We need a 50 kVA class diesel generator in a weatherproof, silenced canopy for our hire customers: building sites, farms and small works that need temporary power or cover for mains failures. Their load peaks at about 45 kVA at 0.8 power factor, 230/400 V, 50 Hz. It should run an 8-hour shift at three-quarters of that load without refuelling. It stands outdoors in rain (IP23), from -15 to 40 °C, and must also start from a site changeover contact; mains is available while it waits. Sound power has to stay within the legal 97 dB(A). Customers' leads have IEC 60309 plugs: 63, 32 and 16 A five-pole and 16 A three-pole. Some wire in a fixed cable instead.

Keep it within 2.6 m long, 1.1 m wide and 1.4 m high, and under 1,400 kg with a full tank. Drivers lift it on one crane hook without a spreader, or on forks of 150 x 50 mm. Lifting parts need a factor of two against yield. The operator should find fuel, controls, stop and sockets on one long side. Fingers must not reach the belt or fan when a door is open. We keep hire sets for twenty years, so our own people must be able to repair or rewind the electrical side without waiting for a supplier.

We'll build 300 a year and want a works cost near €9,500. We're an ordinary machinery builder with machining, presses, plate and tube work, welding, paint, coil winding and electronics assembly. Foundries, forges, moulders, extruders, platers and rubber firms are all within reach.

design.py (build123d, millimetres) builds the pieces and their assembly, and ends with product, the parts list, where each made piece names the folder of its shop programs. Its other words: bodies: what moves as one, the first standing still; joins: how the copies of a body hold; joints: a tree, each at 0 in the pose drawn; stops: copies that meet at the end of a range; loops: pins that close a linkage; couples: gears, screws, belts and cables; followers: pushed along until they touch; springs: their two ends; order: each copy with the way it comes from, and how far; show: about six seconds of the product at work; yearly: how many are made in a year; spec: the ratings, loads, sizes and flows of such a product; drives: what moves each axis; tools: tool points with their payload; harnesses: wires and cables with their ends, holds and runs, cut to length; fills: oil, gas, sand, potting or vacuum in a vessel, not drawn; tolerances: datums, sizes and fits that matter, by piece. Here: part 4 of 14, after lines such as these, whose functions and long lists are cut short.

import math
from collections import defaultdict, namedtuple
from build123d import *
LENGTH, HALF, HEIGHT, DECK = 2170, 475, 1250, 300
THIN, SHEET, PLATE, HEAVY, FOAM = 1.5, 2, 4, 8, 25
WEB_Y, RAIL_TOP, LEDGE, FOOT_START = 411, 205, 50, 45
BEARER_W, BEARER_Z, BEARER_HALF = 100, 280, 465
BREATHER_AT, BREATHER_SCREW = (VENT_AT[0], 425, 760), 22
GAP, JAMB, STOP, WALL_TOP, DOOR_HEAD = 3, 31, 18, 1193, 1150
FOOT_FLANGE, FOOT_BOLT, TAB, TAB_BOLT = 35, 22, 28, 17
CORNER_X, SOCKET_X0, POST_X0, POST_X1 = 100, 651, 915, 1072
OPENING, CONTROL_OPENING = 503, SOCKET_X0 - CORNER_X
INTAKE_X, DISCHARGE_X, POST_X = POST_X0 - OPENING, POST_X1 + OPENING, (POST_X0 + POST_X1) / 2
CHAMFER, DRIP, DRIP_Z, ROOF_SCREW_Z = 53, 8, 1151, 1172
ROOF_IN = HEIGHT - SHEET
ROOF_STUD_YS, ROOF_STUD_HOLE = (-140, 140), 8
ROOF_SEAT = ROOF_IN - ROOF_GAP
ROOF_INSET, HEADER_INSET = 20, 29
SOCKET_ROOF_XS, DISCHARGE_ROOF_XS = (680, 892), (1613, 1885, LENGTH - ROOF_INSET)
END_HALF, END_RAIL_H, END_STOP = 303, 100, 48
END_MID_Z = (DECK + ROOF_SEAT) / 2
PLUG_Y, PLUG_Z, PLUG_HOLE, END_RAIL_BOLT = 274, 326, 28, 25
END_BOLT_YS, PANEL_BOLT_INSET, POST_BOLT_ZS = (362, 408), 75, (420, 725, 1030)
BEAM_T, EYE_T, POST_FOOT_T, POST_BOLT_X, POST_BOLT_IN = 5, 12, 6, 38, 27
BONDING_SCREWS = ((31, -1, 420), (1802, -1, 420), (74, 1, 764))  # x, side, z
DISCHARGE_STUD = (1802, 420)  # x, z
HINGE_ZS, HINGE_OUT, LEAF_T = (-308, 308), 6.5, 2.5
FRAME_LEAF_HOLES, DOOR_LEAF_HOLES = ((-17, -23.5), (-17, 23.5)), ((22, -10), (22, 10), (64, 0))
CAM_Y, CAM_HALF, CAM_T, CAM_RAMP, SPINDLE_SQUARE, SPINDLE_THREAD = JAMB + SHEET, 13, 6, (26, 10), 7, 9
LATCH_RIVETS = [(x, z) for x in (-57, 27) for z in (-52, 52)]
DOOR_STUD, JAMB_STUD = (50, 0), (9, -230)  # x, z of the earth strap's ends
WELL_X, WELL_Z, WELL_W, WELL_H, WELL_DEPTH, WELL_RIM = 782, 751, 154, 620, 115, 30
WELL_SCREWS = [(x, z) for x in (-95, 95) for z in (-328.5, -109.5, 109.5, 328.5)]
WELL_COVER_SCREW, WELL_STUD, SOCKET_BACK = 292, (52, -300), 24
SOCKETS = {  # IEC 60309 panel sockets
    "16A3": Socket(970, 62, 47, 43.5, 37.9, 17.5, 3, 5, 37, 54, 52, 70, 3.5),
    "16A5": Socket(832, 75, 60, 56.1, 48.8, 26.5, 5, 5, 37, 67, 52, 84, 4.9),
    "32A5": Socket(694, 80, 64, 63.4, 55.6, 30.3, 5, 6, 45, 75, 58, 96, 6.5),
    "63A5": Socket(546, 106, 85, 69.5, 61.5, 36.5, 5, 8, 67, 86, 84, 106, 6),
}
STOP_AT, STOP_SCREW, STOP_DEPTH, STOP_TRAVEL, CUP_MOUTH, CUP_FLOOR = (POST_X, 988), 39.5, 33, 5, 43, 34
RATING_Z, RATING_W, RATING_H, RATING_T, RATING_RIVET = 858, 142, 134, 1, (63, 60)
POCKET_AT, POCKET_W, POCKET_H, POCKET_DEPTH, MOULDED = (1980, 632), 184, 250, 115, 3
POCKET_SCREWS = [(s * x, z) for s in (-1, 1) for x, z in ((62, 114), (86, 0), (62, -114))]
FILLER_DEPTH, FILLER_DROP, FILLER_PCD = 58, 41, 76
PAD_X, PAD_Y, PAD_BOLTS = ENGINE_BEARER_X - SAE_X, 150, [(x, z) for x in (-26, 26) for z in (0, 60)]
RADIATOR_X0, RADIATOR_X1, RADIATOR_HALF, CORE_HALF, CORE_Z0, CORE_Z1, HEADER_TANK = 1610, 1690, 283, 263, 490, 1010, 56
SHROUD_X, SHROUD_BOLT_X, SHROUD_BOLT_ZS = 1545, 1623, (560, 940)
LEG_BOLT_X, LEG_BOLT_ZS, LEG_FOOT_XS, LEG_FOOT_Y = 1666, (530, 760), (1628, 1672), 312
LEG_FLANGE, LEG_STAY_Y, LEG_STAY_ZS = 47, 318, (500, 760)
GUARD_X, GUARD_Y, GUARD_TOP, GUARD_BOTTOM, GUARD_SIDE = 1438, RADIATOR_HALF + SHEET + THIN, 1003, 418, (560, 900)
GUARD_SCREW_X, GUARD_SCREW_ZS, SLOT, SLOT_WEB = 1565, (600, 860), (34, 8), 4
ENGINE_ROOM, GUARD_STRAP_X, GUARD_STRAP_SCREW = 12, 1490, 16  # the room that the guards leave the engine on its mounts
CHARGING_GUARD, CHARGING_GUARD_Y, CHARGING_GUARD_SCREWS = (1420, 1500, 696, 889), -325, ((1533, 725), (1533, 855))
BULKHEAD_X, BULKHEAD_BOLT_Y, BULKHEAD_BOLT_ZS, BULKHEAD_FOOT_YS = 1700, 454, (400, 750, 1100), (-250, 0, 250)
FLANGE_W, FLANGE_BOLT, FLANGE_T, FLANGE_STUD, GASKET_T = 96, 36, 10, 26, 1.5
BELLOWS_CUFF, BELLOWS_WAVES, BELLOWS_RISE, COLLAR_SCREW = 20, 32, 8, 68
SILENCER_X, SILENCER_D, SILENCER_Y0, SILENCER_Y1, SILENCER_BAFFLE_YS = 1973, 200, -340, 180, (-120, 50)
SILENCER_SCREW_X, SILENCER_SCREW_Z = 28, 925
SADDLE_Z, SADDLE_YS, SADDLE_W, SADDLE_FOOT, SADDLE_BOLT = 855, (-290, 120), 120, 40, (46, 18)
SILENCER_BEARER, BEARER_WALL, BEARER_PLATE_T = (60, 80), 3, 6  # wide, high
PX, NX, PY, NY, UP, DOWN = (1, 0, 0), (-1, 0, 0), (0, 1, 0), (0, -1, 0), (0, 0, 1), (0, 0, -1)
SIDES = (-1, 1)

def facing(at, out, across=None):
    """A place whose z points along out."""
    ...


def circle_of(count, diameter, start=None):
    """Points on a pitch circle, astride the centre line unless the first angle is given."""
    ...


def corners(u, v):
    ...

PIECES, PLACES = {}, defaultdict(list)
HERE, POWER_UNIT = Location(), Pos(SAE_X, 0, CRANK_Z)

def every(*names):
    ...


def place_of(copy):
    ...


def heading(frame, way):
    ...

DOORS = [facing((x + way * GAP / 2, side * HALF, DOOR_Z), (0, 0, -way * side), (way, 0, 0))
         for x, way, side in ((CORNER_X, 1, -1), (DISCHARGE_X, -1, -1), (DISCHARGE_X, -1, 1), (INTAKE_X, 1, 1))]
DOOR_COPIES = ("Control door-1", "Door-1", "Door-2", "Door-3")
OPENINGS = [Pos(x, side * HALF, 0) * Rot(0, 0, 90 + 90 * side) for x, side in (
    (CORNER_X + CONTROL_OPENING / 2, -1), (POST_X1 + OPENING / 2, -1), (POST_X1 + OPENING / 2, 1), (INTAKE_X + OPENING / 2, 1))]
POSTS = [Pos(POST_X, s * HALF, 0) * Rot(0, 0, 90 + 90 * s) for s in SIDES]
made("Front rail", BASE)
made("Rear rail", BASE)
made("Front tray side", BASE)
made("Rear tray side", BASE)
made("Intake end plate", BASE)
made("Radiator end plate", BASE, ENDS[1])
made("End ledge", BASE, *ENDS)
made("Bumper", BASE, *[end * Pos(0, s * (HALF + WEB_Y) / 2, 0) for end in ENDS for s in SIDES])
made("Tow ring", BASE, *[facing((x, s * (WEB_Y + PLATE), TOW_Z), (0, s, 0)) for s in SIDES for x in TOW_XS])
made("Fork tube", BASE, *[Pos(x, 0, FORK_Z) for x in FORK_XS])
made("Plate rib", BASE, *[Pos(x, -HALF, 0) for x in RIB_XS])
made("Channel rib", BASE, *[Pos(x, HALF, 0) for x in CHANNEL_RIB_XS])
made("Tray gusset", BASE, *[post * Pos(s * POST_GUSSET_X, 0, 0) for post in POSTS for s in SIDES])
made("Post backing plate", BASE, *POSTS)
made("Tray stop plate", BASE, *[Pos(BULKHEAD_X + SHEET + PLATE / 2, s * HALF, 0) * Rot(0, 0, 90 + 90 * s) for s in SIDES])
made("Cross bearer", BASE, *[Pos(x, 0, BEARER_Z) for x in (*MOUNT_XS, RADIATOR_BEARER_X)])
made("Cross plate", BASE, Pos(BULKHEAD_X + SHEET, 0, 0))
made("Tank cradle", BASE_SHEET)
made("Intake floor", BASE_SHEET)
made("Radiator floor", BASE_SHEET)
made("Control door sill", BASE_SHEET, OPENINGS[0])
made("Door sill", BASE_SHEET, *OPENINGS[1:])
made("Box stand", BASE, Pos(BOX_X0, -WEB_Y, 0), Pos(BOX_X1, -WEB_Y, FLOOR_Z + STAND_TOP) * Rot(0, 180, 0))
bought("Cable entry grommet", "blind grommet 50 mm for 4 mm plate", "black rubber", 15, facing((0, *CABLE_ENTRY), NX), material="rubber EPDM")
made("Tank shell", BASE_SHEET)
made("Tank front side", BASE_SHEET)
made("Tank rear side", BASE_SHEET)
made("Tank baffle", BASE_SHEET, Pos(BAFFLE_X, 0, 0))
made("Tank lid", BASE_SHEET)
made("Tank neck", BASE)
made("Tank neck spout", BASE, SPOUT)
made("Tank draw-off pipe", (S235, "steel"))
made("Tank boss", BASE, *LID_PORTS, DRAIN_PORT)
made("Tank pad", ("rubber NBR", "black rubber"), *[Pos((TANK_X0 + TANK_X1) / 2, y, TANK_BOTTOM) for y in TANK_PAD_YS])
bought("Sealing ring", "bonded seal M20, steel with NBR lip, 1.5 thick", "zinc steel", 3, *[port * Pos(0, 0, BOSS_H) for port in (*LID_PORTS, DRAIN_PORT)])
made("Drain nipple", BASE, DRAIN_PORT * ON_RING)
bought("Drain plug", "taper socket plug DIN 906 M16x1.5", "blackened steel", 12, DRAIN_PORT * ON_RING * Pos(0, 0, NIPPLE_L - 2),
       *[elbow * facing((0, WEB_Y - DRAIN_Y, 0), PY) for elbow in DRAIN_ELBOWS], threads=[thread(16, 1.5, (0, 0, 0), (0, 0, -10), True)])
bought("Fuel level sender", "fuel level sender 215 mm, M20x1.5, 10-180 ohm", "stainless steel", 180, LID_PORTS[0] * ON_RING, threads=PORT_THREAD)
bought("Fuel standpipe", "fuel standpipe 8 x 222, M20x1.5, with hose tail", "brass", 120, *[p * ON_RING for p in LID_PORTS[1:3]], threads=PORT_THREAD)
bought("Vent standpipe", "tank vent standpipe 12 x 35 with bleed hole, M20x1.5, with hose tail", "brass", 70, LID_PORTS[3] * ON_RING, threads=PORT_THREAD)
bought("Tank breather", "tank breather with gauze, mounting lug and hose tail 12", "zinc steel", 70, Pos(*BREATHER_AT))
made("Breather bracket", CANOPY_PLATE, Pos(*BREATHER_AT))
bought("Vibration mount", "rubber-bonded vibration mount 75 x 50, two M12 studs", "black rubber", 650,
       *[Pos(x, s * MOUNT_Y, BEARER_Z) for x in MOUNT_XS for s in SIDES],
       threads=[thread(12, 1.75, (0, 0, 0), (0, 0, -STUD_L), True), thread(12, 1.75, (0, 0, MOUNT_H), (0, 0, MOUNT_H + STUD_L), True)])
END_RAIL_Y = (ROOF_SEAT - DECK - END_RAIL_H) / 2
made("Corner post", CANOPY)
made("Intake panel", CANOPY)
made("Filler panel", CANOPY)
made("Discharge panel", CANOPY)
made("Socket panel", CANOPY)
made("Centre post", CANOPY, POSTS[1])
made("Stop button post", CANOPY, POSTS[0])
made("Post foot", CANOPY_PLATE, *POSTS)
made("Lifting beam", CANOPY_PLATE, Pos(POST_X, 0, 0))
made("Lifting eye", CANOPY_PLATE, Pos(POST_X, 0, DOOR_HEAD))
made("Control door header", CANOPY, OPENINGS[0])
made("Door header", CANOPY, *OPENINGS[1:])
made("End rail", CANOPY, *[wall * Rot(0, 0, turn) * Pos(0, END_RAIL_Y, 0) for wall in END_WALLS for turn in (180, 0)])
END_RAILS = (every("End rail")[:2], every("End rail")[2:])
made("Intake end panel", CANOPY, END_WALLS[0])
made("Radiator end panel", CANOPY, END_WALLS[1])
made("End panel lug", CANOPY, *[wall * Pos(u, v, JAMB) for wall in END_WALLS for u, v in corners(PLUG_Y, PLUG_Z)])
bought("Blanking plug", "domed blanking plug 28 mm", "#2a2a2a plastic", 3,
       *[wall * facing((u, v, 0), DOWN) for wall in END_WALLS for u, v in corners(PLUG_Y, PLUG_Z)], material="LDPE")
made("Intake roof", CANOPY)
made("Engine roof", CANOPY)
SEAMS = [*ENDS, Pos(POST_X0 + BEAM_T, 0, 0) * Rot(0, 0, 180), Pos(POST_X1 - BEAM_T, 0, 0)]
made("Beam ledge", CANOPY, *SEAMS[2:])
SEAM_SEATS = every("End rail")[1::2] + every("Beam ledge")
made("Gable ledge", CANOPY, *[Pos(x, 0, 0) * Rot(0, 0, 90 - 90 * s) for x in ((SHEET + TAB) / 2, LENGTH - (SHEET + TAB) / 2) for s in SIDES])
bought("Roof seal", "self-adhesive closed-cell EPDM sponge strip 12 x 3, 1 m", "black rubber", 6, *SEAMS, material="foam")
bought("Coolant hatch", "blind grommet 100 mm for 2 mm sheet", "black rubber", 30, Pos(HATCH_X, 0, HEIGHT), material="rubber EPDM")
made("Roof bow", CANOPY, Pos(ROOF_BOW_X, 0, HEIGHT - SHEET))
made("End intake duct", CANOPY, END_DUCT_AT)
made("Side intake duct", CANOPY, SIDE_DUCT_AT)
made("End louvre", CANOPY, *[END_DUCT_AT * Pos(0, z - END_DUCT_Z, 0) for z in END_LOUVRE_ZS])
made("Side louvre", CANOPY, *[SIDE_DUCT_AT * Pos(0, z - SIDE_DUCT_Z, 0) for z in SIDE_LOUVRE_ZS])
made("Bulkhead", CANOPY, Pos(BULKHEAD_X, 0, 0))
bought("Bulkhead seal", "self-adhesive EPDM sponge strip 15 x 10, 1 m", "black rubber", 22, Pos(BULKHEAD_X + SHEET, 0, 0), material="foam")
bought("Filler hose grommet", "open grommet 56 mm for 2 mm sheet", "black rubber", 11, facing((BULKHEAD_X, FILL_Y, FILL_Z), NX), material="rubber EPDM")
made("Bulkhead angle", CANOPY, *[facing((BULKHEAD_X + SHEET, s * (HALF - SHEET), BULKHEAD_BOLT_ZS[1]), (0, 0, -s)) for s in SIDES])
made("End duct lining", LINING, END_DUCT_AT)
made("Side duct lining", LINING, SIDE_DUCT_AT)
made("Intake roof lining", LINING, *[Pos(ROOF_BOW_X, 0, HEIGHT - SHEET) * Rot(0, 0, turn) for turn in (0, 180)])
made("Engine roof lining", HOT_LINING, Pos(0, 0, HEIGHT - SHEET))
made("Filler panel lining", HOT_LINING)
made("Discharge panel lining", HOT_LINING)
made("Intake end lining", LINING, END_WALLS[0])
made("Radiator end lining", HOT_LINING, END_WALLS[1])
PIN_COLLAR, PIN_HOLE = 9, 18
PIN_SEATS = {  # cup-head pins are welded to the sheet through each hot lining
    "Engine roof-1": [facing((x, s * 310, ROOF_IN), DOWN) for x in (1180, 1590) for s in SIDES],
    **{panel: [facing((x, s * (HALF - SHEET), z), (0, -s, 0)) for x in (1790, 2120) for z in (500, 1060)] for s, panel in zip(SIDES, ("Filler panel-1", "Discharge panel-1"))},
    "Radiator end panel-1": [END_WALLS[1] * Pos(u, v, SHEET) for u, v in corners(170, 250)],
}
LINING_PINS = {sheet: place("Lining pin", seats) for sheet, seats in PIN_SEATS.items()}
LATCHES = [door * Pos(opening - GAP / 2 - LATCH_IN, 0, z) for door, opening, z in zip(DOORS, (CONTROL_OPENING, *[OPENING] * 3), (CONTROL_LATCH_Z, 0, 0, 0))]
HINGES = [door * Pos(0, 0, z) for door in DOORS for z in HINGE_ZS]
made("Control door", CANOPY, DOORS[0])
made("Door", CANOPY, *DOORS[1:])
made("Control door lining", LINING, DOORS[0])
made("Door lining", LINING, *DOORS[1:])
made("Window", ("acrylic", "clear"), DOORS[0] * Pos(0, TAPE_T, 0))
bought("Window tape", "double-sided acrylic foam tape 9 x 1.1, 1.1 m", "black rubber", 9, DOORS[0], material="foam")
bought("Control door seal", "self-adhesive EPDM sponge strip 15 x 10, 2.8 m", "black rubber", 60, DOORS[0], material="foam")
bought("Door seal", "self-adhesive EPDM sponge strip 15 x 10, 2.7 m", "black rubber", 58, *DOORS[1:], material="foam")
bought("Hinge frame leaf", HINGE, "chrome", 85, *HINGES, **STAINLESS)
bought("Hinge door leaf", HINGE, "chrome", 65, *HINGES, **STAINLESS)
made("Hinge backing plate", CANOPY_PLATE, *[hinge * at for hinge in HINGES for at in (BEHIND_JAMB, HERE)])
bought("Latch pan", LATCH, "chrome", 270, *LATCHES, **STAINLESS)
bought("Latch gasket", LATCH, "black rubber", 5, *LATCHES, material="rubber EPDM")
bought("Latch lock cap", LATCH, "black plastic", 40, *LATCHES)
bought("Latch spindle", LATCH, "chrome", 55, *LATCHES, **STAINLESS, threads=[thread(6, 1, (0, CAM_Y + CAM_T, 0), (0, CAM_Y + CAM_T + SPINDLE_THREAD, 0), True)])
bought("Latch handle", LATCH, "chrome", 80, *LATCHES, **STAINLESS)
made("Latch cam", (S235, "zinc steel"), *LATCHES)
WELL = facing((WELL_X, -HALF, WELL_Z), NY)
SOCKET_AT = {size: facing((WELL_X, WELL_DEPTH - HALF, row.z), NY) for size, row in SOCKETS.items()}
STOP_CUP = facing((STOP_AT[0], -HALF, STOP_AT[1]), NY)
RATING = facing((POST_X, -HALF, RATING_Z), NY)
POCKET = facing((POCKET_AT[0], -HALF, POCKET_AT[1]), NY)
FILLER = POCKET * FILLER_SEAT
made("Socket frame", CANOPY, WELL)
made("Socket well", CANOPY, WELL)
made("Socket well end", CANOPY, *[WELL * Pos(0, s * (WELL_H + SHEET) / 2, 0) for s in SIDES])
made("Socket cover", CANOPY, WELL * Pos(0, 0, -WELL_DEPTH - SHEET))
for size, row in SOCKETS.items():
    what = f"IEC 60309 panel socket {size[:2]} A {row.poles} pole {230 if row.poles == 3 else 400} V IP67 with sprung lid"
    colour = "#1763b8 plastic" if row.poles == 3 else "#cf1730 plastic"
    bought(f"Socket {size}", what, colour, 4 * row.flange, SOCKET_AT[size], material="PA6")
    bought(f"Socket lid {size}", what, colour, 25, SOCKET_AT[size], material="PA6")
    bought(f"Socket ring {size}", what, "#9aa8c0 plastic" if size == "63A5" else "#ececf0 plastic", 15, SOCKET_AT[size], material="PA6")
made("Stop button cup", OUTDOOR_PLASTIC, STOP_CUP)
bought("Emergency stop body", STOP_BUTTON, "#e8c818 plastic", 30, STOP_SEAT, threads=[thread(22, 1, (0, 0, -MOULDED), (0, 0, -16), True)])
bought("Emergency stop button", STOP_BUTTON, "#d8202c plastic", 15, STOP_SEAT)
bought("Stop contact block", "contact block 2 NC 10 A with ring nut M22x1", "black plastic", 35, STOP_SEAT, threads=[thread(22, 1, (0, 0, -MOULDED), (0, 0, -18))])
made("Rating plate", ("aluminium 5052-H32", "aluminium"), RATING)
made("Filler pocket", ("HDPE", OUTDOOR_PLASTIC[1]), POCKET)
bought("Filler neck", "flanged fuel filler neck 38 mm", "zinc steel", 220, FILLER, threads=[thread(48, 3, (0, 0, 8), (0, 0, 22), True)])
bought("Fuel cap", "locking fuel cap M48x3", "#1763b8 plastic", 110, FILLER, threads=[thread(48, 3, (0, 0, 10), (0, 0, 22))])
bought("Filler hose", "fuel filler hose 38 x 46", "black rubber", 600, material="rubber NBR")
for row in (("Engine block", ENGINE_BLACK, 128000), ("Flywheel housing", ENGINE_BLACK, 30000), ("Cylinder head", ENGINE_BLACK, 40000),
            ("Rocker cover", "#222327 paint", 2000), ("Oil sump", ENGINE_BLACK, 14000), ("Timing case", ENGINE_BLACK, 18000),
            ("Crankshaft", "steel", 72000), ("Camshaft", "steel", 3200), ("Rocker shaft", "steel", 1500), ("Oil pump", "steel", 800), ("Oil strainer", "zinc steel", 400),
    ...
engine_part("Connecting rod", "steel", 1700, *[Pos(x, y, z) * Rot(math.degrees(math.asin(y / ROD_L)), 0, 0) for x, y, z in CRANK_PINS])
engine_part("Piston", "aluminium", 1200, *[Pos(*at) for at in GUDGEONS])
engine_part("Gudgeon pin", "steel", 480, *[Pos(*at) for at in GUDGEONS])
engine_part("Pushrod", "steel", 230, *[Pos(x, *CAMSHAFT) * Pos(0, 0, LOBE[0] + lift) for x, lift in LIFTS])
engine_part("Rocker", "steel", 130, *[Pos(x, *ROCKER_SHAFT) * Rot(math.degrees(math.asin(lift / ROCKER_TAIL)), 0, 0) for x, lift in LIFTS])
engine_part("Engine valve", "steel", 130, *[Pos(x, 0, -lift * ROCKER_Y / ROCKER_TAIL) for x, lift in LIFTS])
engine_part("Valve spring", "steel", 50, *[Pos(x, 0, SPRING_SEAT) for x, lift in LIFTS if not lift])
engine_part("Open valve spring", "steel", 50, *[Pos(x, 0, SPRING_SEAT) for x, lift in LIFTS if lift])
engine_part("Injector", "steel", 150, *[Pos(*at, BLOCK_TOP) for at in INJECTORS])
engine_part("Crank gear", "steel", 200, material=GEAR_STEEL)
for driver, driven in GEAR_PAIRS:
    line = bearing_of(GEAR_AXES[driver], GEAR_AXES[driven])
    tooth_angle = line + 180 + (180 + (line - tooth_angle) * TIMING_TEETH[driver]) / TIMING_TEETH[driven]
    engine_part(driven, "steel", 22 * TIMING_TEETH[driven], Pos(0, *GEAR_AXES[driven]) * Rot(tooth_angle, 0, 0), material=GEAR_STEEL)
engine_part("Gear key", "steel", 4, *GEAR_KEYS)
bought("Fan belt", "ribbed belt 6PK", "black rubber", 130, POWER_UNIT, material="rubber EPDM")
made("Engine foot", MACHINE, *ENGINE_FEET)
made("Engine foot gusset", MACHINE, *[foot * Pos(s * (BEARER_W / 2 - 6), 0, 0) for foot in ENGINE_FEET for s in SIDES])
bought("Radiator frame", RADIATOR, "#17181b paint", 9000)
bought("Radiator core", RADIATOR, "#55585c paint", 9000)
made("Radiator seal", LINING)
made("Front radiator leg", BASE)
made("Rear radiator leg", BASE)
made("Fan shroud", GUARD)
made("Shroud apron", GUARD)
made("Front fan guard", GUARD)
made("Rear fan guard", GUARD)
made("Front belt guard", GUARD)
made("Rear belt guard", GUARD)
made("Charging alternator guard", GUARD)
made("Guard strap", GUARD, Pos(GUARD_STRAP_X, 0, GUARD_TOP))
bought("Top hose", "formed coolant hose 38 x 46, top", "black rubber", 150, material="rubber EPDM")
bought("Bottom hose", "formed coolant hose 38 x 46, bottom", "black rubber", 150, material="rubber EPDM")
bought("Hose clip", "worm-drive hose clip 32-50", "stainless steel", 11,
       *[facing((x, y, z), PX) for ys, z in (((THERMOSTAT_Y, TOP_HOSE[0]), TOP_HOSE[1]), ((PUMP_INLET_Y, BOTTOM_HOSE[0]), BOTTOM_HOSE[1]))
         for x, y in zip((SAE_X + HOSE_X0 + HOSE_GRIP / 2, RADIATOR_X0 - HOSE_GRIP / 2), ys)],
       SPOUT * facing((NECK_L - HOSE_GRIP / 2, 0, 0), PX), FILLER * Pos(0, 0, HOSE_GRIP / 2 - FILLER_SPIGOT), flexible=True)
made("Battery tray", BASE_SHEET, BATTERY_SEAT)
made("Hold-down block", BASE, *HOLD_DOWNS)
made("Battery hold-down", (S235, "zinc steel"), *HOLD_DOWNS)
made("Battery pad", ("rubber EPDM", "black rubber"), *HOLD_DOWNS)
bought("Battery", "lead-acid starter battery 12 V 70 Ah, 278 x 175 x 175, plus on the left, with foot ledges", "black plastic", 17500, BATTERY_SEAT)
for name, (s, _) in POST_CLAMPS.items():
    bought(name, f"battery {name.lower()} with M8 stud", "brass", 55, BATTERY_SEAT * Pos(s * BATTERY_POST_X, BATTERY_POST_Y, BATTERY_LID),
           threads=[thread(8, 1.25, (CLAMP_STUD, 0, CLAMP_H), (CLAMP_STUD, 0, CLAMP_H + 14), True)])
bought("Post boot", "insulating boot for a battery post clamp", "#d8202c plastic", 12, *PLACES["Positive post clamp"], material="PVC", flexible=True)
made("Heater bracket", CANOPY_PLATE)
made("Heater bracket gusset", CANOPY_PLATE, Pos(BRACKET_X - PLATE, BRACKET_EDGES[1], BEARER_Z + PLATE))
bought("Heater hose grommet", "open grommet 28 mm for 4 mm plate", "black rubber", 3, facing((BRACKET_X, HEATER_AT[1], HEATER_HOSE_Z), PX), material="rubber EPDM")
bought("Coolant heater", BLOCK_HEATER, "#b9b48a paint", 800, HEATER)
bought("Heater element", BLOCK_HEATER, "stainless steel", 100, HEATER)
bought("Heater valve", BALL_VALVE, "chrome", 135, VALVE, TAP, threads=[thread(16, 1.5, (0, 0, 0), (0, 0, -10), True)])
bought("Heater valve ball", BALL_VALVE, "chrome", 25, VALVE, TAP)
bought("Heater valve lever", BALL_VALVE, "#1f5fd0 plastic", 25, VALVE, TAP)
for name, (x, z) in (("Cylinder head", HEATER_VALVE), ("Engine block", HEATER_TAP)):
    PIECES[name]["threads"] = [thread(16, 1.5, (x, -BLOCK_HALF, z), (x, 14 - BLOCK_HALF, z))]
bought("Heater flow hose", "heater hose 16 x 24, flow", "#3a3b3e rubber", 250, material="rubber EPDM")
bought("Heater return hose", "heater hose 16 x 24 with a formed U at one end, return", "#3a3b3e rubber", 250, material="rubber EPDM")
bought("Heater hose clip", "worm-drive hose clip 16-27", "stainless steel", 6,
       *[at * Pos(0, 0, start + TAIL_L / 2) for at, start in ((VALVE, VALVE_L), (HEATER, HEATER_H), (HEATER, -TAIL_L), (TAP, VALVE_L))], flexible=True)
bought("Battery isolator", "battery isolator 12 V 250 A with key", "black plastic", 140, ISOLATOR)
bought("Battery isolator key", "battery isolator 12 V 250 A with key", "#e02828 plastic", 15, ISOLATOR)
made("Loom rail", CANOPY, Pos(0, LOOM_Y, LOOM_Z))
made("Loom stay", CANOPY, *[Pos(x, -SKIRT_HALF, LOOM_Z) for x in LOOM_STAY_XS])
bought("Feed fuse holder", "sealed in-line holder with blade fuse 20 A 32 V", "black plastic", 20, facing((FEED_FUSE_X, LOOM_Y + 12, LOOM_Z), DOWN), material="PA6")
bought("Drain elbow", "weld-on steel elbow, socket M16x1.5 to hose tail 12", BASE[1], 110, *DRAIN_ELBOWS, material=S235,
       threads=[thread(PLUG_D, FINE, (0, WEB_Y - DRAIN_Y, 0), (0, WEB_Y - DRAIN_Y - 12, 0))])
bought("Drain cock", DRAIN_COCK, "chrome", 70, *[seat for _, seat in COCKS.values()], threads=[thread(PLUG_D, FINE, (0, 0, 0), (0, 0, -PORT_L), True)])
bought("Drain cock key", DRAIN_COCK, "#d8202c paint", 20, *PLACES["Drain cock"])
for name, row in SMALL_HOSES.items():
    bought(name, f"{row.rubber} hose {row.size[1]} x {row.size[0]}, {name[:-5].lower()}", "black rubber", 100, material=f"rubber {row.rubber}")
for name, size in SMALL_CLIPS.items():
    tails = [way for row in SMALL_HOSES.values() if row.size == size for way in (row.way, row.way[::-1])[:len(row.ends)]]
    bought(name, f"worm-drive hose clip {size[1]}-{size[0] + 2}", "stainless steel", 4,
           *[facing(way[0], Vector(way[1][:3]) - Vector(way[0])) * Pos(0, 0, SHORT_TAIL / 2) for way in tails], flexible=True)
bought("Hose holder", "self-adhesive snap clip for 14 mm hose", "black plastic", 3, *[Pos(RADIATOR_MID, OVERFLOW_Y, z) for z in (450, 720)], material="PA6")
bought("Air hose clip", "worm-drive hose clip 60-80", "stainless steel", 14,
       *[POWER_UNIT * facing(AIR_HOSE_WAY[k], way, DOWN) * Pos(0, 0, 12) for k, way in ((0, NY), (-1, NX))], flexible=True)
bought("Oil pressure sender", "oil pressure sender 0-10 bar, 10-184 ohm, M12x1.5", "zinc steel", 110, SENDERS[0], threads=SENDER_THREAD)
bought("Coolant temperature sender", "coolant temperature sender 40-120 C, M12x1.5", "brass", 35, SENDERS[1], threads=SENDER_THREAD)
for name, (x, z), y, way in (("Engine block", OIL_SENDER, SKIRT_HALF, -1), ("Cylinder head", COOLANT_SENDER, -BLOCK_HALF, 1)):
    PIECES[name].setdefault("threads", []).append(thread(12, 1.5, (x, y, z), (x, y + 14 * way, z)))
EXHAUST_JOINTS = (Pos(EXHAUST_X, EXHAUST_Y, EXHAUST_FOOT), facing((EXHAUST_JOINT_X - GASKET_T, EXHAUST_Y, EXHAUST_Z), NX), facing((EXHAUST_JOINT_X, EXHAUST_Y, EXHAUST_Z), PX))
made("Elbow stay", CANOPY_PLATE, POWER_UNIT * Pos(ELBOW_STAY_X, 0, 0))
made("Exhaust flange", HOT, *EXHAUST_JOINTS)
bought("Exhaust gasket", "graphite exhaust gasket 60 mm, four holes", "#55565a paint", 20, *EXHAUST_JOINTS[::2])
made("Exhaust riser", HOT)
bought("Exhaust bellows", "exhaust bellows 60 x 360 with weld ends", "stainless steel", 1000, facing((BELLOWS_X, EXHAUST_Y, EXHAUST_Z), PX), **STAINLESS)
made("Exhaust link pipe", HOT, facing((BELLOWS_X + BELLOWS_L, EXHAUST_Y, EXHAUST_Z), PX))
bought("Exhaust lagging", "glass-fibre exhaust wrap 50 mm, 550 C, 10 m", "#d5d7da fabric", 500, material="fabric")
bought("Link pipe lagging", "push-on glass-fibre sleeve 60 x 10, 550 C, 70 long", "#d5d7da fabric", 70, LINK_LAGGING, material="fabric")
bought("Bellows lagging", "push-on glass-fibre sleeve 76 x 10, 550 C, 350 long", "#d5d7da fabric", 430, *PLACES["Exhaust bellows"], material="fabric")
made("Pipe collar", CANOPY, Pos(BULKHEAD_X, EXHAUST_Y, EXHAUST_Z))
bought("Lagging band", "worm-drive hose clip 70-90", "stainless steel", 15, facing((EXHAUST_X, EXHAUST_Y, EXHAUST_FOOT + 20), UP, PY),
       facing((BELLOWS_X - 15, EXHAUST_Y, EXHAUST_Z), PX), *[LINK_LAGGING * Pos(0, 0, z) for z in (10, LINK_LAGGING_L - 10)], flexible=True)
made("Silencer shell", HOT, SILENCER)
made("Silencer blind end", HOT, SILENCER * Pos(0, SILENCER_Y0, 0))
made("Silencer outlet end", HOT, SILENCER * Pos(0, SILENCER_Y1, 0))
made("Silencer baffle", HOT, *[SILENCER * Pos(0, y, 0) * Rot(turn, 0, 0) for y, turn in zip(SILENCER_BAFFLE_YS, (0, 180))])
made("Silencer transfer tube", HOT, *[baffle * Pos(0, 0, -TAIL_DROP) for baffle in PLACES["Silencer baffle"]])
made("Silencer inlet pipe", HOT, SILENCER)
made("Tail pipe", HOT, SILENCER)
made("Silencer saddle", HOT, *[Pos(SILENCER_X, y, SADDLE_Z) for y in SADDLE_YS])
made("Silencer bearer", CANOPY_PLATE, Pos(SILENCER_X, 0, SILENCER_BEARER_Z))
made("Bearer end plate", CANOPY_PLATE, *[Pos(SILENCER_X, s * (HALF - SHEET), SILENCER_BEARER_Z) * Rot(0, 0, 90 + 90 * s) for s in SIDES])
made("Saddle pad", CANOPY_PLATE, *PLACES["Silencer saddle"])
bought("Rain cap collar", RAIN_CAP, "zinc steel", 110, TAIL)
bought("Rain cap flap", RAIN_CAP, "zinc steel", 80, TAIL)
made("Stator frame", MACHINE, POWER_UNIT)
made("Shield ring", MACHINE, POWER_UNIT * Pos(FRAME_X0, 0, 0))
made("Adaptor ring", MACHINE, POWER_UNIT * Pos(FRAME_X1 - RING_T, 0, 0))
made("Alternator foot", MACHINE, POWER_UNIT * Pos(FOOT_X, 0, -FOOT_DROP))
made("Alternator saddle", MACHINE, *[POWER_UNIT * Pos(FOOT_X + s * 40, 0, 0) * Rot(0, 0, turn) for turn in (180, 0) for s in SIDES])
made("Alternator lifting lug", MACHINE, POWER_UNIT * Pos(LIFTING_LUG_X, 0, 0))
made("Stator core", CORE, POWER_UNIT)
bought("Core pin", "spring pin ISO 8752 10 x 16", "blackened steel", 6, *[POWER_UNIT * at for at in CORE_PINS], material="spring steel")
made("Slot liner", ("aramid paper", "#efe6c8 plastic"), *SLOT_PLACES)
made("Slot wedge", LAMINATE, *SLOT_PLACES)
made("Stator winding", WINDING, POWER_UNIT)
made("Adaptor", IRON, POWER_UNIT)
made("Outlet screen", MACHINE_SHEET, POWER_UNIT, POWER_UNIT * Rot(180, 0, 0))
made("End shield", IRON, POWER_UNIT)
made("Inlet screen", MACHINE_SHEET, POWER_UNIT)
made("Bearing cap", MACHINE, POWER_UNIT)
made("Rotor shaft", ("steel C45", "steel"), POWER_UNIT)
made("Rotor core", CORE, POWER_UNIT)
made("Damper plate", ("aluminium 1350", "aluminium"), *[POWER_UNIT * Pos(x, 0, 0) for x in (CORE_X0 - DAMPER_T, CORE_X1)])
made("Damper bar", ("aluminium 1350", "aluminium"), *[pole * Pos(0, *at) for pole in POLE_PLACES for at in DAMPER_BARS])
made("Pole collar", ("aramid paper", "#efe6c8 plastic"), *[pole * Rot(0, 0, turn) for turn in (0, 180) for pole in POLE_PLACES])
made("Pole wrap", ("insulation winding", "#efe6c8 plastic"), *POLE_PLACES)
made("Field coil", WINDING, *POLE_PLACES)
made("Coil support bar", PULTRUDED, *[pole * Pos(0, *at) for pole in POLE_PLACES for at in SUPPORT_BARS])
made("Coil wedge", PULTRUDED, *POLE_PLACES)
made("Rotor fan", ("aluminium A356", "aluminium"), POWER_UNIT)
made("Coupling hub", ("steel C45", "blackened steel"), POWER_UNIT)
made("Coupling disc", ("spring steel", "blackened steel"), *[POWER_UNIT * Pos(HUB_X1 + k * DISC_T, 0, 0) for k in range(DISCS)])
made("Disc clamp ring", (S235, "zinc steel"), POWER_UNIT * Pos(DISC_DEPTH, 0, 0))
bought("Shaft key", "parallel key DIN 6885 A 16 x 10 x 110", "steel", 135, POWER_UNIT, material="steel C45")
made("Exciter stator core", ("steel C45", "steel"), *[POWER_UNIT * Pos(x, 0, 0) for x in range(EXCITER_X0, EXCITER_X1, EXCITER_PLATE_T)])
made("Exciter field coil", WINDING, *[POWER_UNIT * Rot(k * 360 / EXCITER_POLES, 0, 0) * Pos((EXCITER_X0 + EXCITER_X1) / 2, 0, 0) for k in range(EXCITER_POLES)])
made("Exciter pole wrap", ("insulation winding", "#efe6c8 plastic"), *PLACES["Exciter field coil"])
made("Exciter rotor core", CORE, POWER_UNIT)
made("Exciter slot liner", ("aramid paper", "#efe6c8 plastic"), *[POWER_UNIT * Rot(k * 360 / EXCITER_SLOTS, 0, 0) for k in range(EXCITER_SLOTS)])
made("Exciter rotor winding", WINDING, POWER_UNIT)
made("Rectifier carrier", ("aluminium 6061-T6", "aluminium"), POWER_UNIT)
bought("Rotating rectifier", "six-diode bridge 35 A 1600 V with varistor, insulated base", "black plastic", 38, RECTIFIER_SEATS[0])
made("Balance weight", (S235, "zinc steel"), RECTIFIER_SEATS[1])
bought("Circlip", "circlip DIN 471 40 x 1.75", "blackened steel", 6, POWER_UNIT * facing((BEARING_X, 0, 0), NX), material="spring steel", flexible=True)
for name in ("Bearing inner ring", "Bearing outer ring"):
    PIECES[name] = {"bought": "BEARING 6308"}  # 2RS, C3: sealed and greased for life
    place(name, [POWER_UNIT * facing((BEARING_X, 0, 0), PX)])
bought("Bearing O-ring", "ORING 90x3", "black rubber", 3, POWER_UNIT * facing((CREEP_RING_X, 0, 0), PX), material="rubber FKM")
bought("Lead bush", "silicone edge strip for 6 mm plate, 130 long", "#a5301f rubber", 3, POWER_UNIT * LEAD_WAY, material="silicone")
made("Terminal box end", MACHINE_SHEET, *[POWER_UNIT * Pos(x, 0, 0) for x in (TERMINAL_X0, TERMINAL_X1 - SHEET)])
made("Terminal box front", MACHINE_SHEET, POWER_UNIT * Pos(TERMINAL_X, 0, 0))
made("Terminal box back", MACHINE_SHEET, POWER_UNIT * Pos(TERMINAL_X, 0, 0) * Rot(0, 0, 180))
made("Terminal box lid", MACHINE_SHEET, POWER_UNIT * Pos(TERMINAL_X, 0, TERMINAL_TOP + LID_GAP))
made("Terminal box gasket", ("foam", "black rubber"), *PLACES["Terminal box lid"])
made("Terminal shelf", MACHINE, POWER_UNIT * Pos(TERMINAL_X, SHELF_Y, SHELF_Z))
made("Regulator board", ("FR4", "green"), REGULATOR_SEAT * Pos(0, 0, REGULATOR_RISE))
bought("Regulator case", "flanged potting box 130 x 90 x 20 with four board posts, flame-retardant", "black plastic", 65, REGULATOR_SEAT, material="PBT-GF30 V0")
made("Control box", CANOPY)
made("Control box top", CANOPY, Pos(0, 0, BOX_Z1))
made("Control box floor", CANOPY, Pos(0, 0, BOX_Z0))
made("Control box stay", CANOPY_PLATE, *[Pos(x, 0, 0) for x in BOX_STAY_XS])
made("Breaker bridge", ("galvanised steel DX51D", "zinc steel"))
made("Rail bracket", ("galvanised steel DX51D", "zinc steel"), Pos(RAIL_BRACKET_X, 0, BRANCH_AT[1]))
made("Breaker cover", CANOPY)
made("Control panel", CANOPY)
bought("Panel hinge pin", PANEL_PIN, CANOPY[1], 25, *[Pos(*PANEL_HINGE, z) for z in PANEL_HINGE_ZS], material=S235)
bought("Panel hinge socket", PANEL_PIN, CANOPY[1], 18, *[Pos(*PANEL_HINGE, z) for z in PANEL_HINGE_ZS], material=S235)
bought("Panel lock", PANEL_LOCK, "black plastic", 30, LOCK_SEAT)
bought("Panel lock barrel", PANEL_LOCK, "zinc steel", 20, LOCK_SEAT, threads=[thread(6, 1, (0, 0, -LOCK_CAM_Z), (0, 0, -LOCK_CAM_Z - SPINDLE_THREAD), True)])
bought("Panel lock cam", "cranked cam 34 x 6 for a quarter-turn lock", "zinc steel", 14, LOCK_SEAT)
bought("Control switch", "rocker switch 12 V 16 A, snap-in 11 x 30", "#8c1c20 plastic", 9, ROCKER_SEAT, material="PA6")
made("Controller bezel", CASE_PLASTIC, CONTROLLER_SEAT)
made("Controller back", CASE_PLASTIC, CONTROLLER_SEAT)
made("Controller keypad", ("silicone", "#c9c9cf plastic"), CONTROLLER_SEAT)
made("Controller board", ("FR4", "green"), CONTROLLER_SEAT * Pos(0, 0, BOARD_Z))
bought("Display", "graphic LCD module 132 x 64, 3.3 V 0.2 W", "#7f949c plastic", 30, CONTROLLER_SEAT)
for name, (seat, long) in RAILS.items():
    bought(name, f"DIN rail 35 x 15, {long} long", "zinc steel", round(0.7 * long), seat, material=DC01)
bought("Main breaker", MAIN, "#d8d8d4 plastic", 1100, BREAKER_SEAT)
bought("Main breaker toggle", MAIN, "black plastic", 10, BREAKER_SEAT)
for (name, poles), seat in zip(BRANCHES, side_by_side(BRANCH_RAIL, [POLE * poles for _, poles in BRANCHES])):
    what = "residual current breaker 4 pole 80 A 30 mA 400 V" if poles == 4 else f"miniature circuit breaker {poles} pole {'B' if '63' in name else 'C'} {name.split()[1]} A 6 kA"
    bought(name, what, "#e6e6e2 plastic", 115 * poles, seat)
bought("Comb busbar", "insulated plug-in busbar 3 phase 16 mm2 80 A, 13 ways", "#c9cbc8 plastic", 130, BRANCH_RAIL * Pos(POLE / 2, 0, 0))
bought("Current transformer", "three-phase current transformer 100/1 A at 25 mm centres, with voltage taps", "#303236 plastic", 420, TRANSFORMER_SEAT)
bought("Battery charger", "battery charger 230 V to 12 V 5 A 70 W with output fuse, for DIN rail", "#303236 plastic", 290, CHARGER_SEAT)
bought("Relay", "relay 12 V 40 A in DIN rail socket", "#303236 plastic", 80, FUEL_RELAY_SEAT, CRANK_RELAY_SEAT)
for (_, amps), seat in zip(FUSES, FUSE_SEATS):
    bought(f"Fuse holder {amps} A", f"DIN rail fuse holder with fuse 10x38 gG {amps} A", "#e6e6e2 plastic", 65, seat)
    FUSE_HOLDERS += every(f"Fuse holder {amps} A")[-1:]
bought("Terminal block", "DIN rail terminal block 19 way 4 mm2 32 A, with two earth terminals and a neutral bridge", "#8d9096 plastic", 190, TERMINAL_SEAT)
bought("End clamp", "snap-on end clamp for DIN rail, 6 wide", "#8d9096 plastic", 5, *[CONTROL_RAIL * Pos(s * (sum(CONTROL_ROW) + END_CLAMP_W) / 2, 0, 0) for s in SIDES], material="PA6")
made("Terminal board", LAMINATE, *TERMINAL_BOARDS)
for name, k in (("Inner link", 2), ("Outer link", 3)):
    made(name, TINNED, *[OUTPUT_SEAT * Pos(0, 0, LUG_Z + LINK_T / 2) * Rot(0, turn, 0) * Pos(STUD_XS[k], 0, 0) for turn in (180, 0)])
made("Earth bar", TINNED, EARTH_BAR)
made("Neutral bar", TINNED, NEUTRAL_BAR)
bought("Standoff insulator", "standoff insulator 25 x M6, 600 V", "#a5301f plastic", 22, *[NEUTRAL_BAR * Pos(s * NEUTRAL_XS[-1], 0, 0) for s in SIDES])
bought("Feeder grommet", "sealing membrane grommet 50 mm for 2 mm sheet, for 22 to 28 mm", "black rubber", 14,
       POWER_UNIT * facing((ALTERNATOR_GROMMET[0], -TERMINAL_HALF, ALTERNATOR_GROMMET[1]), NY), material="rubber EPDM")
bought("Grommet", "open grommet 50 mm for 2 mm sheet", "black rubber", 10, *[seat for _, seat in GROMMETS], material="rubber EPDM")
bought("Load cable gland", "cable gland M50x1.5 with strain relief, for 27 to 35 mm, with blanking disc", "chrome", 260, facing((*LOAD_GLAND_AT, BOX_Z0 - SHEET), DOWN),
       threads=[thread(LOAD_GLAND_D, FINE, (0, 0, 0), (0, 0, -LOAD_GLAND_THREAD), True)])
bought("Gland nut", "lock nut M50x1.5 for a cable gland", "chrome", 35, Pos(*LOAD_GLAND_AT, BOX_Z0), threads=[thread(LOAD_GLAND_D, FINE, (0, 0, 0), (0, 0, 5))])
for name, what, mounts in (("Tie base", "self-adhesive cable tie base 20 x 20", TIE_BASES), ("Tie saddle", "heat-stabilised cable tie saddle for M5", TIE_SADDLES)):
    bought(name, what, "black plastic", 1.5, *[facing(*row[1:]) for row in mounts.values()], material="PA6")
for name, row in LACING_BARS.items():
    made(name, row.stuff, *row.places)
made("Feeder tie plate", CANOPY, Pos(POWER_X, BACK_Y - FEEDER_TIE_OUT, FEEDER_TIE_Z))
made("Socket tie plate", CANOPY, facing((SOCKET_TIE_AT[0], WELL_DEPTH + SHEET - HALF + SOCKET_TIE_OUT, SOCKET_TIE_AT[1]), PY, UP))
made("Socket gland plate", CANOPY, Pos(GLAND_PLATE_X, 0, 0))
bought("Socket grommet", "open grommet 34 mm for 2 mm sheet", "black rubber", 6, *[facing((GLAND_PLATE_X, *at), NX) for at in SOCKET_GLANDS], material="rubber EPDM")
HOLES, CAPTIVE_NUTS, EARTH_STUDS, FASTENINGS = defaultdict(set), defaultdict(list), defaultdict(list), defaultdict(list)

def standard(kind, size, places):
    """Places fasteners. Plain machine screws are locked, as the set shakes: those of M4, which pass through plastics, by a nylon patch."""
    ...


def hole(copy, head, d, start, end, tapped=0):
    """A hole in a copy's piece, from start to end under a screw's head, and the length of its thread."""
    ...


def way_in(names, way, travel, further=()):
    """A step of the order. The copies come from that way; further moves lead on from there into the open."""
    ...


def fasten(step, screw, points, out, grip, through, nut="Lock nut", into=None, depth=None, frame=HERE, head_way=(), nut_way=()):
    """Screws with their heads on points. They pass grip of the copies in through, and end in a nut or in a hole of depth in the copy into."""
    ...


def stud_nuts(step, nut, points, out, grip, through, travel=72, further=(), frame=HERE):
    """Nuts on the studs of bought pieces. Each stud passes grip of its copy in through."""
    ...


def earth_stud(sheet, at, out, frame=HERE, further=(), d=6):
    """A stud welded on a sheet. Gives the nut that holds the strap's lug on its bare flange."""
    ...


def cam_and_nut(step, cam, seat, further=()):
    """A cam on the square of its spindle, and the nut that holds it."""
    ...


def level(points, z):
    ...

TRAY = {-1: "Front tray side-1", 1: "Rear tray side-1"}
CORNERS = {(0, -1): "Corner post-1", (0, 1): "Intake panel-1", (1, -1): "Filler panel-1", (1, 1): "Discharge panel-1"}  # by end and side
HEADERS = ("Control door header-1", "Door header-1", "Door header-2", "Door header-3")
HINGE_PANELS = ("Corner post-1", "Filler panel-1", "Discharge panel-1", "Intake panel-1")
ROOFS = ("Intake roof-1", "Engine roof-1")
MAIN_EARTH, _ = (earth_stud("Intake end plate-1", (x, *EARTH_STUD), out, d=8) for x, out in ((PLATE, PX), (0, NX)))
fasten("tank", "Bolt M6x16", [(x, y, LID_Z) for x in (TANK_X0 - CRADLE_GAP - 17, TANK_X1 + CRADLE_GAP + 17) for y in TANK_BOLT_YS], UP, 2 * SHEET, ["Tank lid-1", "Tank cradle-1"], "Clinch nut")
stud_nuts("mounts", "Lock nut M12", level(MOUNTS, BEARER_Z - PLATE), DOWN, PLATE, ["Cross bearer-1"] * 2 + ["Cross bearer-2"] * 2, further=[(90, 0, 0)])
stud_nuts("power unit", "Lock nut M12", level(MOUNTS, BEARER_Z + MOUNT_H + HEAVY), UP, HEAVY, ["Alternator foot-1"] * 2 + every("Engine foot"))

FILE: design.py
# ---- Canopy
for k, s in enumerate(SIDES):
    edge, out, off_ledge = s * (HALF - FOOT_BOLT), (0, s, 0), (0, -s * LEDGE, 0)
    fasten("lifting frame", "Bolt M12x30", [(a * POST_BOLT_X, POST_BOLT_IN, DECK + POST_FOOT_T) for a in SIDES], UP, POST_FOOT_T + PLATE, [f"Post foot-{k + 1}", TRAY[s]],
           into=f"Post backing plate-{k + 1}", depth=EYE_T, frame=POSTS[k], head_way=[(0, -s * 22, 0)])
    fasten("panels", "Bolt M8x20", [(x, edge, DECK + SHEET) for x in (BULKHEAD_X + PANEL_BOLT_INSET, LENGTH - PANEL_BOLT_INSET)], UP, SHEET + PLATE, [CORNERS[1, s], TRAY[s]], "Weld nut",
           head_way=[off_ledge], nut_way=[off_ledge])
    fasten("bulkhead sides", "Bolt M6x16", [(BULKHEAD_X, s * BULKHEAD_BOLT_Y, z) for z in BULKHEAD_BOLT_ZS], NX, 2 * SHEET, ["Bulkhead-1", f"Bulkhead angle-{k + 1}"], "Clinch nut")
    fasten("silencer bearer", "Button screw M6x16", [(SILENCER_X + a * SILENCER_SCREW_X, s * HALF, SILENCER_SCREW_Z) for a in SIDES], out, SHEET, [CORNERS[1, s]],
           into=f"Bearer end plate-{k + 1}", depth=BEARER_PLATE_T)
    for e, (x, inward) in enumerate(((0, 1), (LENGTH, -1))):
        fasten("panels", "Bolt M8x20", [(x + inward * FOOT_BOLT, s * y, DECK + SHEET) for y in END_BOLT_YS], UP, SHEET + PLATE, [CORNERS[e, s], f"End ledge-{e + 1}"], "Weld nut",
               head_way=[(inward * LEDGE, 0, 0)])
        for r, rail in enumerate(SIDES):
            fasten(f"end rails {e}", "Bolt M6x16", [(x + inward * TAB_BOLT, s * (END_HALF - SHEET), END_MID_Z + rail * END_RAIL_Y + a * END_RAIL_BOLT) for a in SIDES],
                   (0, -s, 0), 2 * SHEET, [END_RAILS[e][r], CORNERS[e, s]], "Clinch nut", head_way=[off_ledge, (inward * LEDGE, 0, 0)])
for panel, s, x0, x1 in (("Intake panel-1", 1, 0, INTAKE_X), ("Socket panel-1", -1, SOCKET_X0, POST_X0)):
    fasten("panels", "Bolt M8x20", [(x, s * (HALF - FOOT_BOLT), DECK + SHEET) for x in (x0 + PANEL_BOLT_INSET, x1 - PANEL_BOLT_INSET)], UP, SHEET + PLATE, [panel, TRAY[s]], "Weld nut",
           head_way=[(0, -s * LEDGE, 0)], nut_way=[(0, -s * LEDGE, 0)])
fasten("panels", "Bolt M6x16", [(POST_X0 - SHEET, TAB_BOLT - HALF, z) for z in POST_BOLT_ZS], NX, 2 * SHEET, ["Socket panel-1", "Stop button post-1"], "Clinch nut",
       head_way=[(-LEDGE, 0, 0), (0, 30, 0)])
for s, x, way, other in ((-1, POST_X0, 1, "Socket panel-1"), (-1, POST_X1, -1, HEADERS[1]), (1, POST_X1, -1, HEADERS[2]), (1, POST_X0, 1, HEADERS[3])):
    fasten("headers", "Bolt M6x16", [(x + way * BEAM_T, s * (HALF - TAB_BOLT), ROOF_SCREW_Z + 2)], (way, 0, 0), BEAM_T + SHEET, ["Lifting beam-1", other],
           nut_way=[(-way * LEDGE, 0, 0), (0, 0, 100)])
for s, x, way, header, panel in ((-1, CORNER_X, 1, 0, HINGE_PANELS[0]), (-1, SOCKET_X0, -1, 0, "Socket panel-1"), (-1, DISCHARGE_X, -1, 1, HINGE_PANELS[1]),
                                 (1, DISCHARGE_X, -1, 2, HINGE_PANELS[2]), (1, INTAKE_X, 1, 3, HINGE_PANELS[3])):
    fasten("headers", "Bolt M6x16", [(x + way * SHEET, s * (HALF - TAB_BOLT), ROOF_SCREW_Z + 2)], (way, 0, 0), 2 * SHEET, [HEADERS[header], panel], "Clinch nut")
ROOF_SCREWS = [(0, -1, "Corner post-1", [ROOF_INSET]), (0, -1, "Socket panel-1", SOCKET_ROOF_XS), (0, 1, "Intake panel-1", (ROOF_INSET, INTAKE_X / 2, INTAKE_X - ROOF_INSET)),
               (1, -1, "Filler panel-1", DISCHARGE_ROOF_XS), (1, 1, "Discharge panel-1", DISCHARGE_ROOF_XS)]
ROOF_SCREWS += [(roof, s, header, [at.position.X + a * (wide / 2 - HEADER_INSET) for a in (-1, 0, 1)])
                for roof, s, header, at, wide in zip((0, 1, 1, 0), (-1, -1, 1, 1), HEADERS, OPENINGS, (CONTROL_OPENING, *[OPENING] * 3))]
for roof, s, wall, xs in ROOF_SCREWS:
    fasten("roofs", "Pan screw M6x12", [(x, s * (HALF + SHEET), ROOF_SCREW_Z) for x in xs], (0, s, 0), 2 * SHEET, [ROOFS[roof], wall], "Clinch nut")
ROOF_STUDS = defaultdict(list)  # welded under the roofs' ends, they draw these down on the seals and earth them
for seam, roof, seat in zip(SEAMS, ROOFS * 2, SEAM_SEATS):
    studs = [(ROOF_INSET, y) for y in ROOF_STUD_YS]
    ROOF_STUDS[roof] += standard("Weld stud", "M6", [seam * facing(at, DOWN) for at in level(studs, ROOF_IN)])
    stud_nuts("roofs", "Terminal nut M6", level(studs, ROOF_SEAT - SHEET), DOWN, SHEET, [], 40, [heading(seam, (LEDGE, 0, 0)), (0, 0, -100)], seam)
    for at in level(studs, ROOF_SEAT):
        hole(seat, seam * Pos(*at), ROOF_STUD_HOLE, -0.5, SHEET + 0.5)
for k, lug in enumerate(every("End panel lug")):
    fasten("end panels", "Pan screw M6x12", [(0, 0, -SHEET)], DOWN, 2 * SHEET, [lug, CORNERS[k // 4, math.copysign(1, place_of(lug).position.Y)]], "Clinch nut", frame=place_of(lug))
for (x, s, z), panel in zip(BONDING_SCREWS, ("Corner post-1", "Filler panel-1", "Intake panel-1")):
    fasten(panel, "Button screw M5x12", [(x, s * HALF, z)], (0, s, 0), SHEET, [panel])
DISCHARGE_EARTH = earth_stud("Discharge panel-1", (DISCHARGE_STUD[0], HALF - SHEET, DISCHARGE_STUD[1]), NY)
fasten("breather", "Button screw M6x16", [(BREATHER_SCREW, 0, SHEET)], UP, SHEET + PLATE, ["Tank breather-1", "Breather bracket-1"], frame=Pos(*BREATHER_AT))
for lining, seats in zip(every("Engine roof lining", "Filler panel lining", "Discharge panel lining", "Radiator end lining"), PIN_SEATS.values()):
    for seat in seats:
        hole(lining, seat, PIN_HOLE, -FOAM - 0.5, 0.5)

# ---- Doors
for k, hinge in enumerate(HINGES):
    leaves = (("hinges", "Hinge frame leaf", FRAME_LEAF_HOLES, HINGE_PANELS), ("door", "Hinge door leaf", DOOR_LEAF_HOLES, DOOR_COPIES))
    for (step, leaf, holes, sheet), plate in zip(leaves, every("Hinge backing plate")[2 * k:]):
        fasten(f"{step} {k // 2}", "Button screw M5x12", [(x, -LEAF_T, z) for x, z in holes], NY, LEAF_T + SHEET, [f"{leaf}-{k + 1}", sheet[k // 2]],
               into=plate, depth=PLATE, frame=hinge)
        CAPTIVE_NUTS[sheet[k // 2]].append(way_in([plate], heading(hinge, PY), JAMB))
for k, latch in enumerate(LATCHES):
    fasten(f"door {k}", "Rivet 4x4", [(x, -SHEET, z) for x, z in LATCH_RIVETS], NY, 2 * SHEET, [f"Latch pan-{k + 1}", f"Latch gasket-{k + 1}", DOOR_COPIES[k]], frame=latch)
    cam_and_nut(f"cam {k}", f"Latch cam-{k + 1}", latch * facing((0, CAM_Y + CAM_T, 0), PY), [heading(latch, (-60, 40, 0)) if k else (15, 0, 0), (0, 0, 600)])
DOOR_EARTHS = [[earth_stud(sheet, (x, y, z), PY, at) for sheet, (x, z), y in ((leaf, DOOR_STUD, SHEET), (panel, JAMB_STUD, JAMB + SHEET))]
               for at, leaf, panel in zip(DOORS, DOOR_COPIES, HINGE_PANELS)]

# ---- Sockets, emergency stop and filler
fasten("socket well", "Button screw M5x12", level(WELL_SCREWS, SHEET), UP, 2 * SHEET, ["Socket frame-1", "Socket panel-1"], "Clinch nut", frame=WELL)
fasten("socket cover", "Button screw M5x12", [(0, s * WELL_COVER_SCREW, -WELL_DEPTH) for s in SIDES], UP, 2 * SHEET, ["Socket well-1", "Socket cover-1"], "Clinch nut", frame=WELL)
WELL_EARTH = earth_stud("Socket well-1", (*WELL_STUD, -WELL_DEPTH - SHEET), DOWN, WELL)
SOCKET_FLANGE = 6
for size, row in SOCKETS.items():
    for v in SIDES:
        fasten("sockets", "Pan screw M4x12", [(u * row.holes / 2, v * row.holes / 2, SOCKET_FLANGE) for u in SIDES], UP, SOCKET_FLANGE + SHEET, [f"Socket {size}-1", "Socket well-1"],
               "Clinch nut", frame=SOCKET_AT[size], head_way=[(0, 0, v * 16)])
fasten("stop cup", "Pan screw M4x12", level(corners(STOP_SCREW, STOP_SCREW), MOULDED), UP, MOULDED + SHEET, ["Stop button cup-1", "Stop button post-1"], "Clinch nut", frame=STOP_CUP)
fasten("rating plate", "Rivet 3x3", level(corners(*RATING_RIVET), RATING_T), UP, RATING_T + SHEET, ["Rating plate-1", "Stop button post-1"], frame=RATING)
fasten("filler pocket", "Button screw M5x12", level(POCKET_SCREWS, MOULDED), UP, MOULDED + SHEET, ["Filler pocket-1", "Filler panel-1"], "Clinch nut", frame=POCKET)
fasten("filler neck", "Pan screw M4x12", level(circle_of(4, FILLER_PCD), SHEET), UP, SHEET + MOULDED, ["Filler neck-1", "Filler pocket-1"], frame=FILLER)

# ---- Engine services and exhaust
for k, (s, side) in enumerate(zip(SIDES, ("Front", "Rear"))):
    out = (0, s, 0)
    fasten("engine feet", "Bolt M12x30", [(PAD_X + x, s * (PAD_Y + HEAVY), z) for x, z in PAD_BOLTS], out, HEAVY, [f"Engine foot-{k + 1}"], into="Engine block-1", frame=POWER_UNIT)
    fasten("radiator legs", "Serrated bolt M8x16", [(LEG_BOLT_X, s * (RADIATOR_HALF + PLATE), z) for z in LEG_BOLT_ZS], out, PLATE, [f"{side} radiator leg-1"], into="Radiator frame-1")
    fasten("shroud", "Serrated bolt M8x16", [(SHROUD_BOLT_X, s * (RADIATOR_HALF + SHEET), z) for z in SHROUD_BOLT_ZS], out, SHEET, ["Fan shroud-1"], into="Radiator frame-1")
    fasten("radiator", "Bolt M8x20", [(x, s * LEG_FOOT_Y, BEARER_Z + PLATE) for x in LEG_FOOT_XS], UP, 2 * PLATE, [f"{side} radiator leg-1", "Cross bearer-3"], "Weld nut")
    fasten("radiator stays", "Bolt M6x16", [(BULKHEAD_X + SHEET, s * LEG_STAY_Y, z) for z in LEG_STAY_ZS], PX, SHEET + PLATE, ["Bulkhead-1", f"{side} radiator leg-1"], "Clinch nut")
    fasten("guard strap", "Pan screw M6x12", [(GUARD_STRAP_X, s * GUARD_STRAP_SCREW, GUARD_TOP + SHEET)], UP, SHEET + THIN, ["Guard strap-1", f"{side} fan guard-1"], "Clinch nut")
    fasten("fan guards", "Pan screw M6x12", [(GUARD_SCREW_X, s * GUARD_Y, z) for z in GUARD_SCREW_ZS], out, THIN + SHEET, [f"{side} fan guard-1", "Fan shroud-1"], "Clinch nut")
    fasten("silencer", "Bolt M8x20", [(a * SADDLE_BOLT[0], SADDLE_BOLT[1], PLATE) for a in SIDES], UP, PLATE + BEARER_PLATE_T, [f"Silencer saddle-{k + 1}", f"Saddle pad-{k + 1}"],
           "Metal lock nut", frame=PLACES["Silencer saddle"][k], head_way=[(0, 30, 0)], nut_way=[(0, 0, -100), (0, 30, 0)])
fasten("charging guard", "Pan screw M6x12", [(x, -GUARD_Y - THIN, z) for x, z in CHARGING_GUARD_SCREWS], NY, 2 * THIN, ["Charging alternator guard-1", "Front fan guard-1"], "Clinch nut")
fasten("bulkhead", "Bolt M8x20", [(BULKHEAD_X + 25, y, DECK + SHEET) for y in BULKHEAD_FOOT_YS], UP, SHEET + PLATE, ["Bulkhead-1", "Cross plate-1"], "Weld nut")
fasten("pipe collar", "Pan screw M6x12", [(SHEET, s * COLLAR_SCREW, 0) for s in SIDES], PX, 2 * SHEET, ["Bulkhead-1", "Pipe collar-1"], "Clinch nut", frame=place_of("Pipe collar-1"))
for u, v in corners(FLANGE_BOLT, FLANGE_BOLT):
    stud_nuts("exhaust", "Metal lock nut M8", [(u, v, FLANGE_T)], UP, FLANGE_T, [], 20, [(u / 4, 0, 0), (0, -200, 0)], EXHAUST_JOINTS[0])
    fasten("exhaust joint", "Bolt M8x35", [(u, v, FLANGE_T)], UP, 2 * FLANGE_T + GASKET_T, ["Exhaust flange-3", "Exhaust gasket-2", "Exhaust flange-2"], "Metal lock nut",
           frame=EXHAUST_JOINTS[2], head_way=[(0, u, 0)], nut_way=[(0, u, 0)])
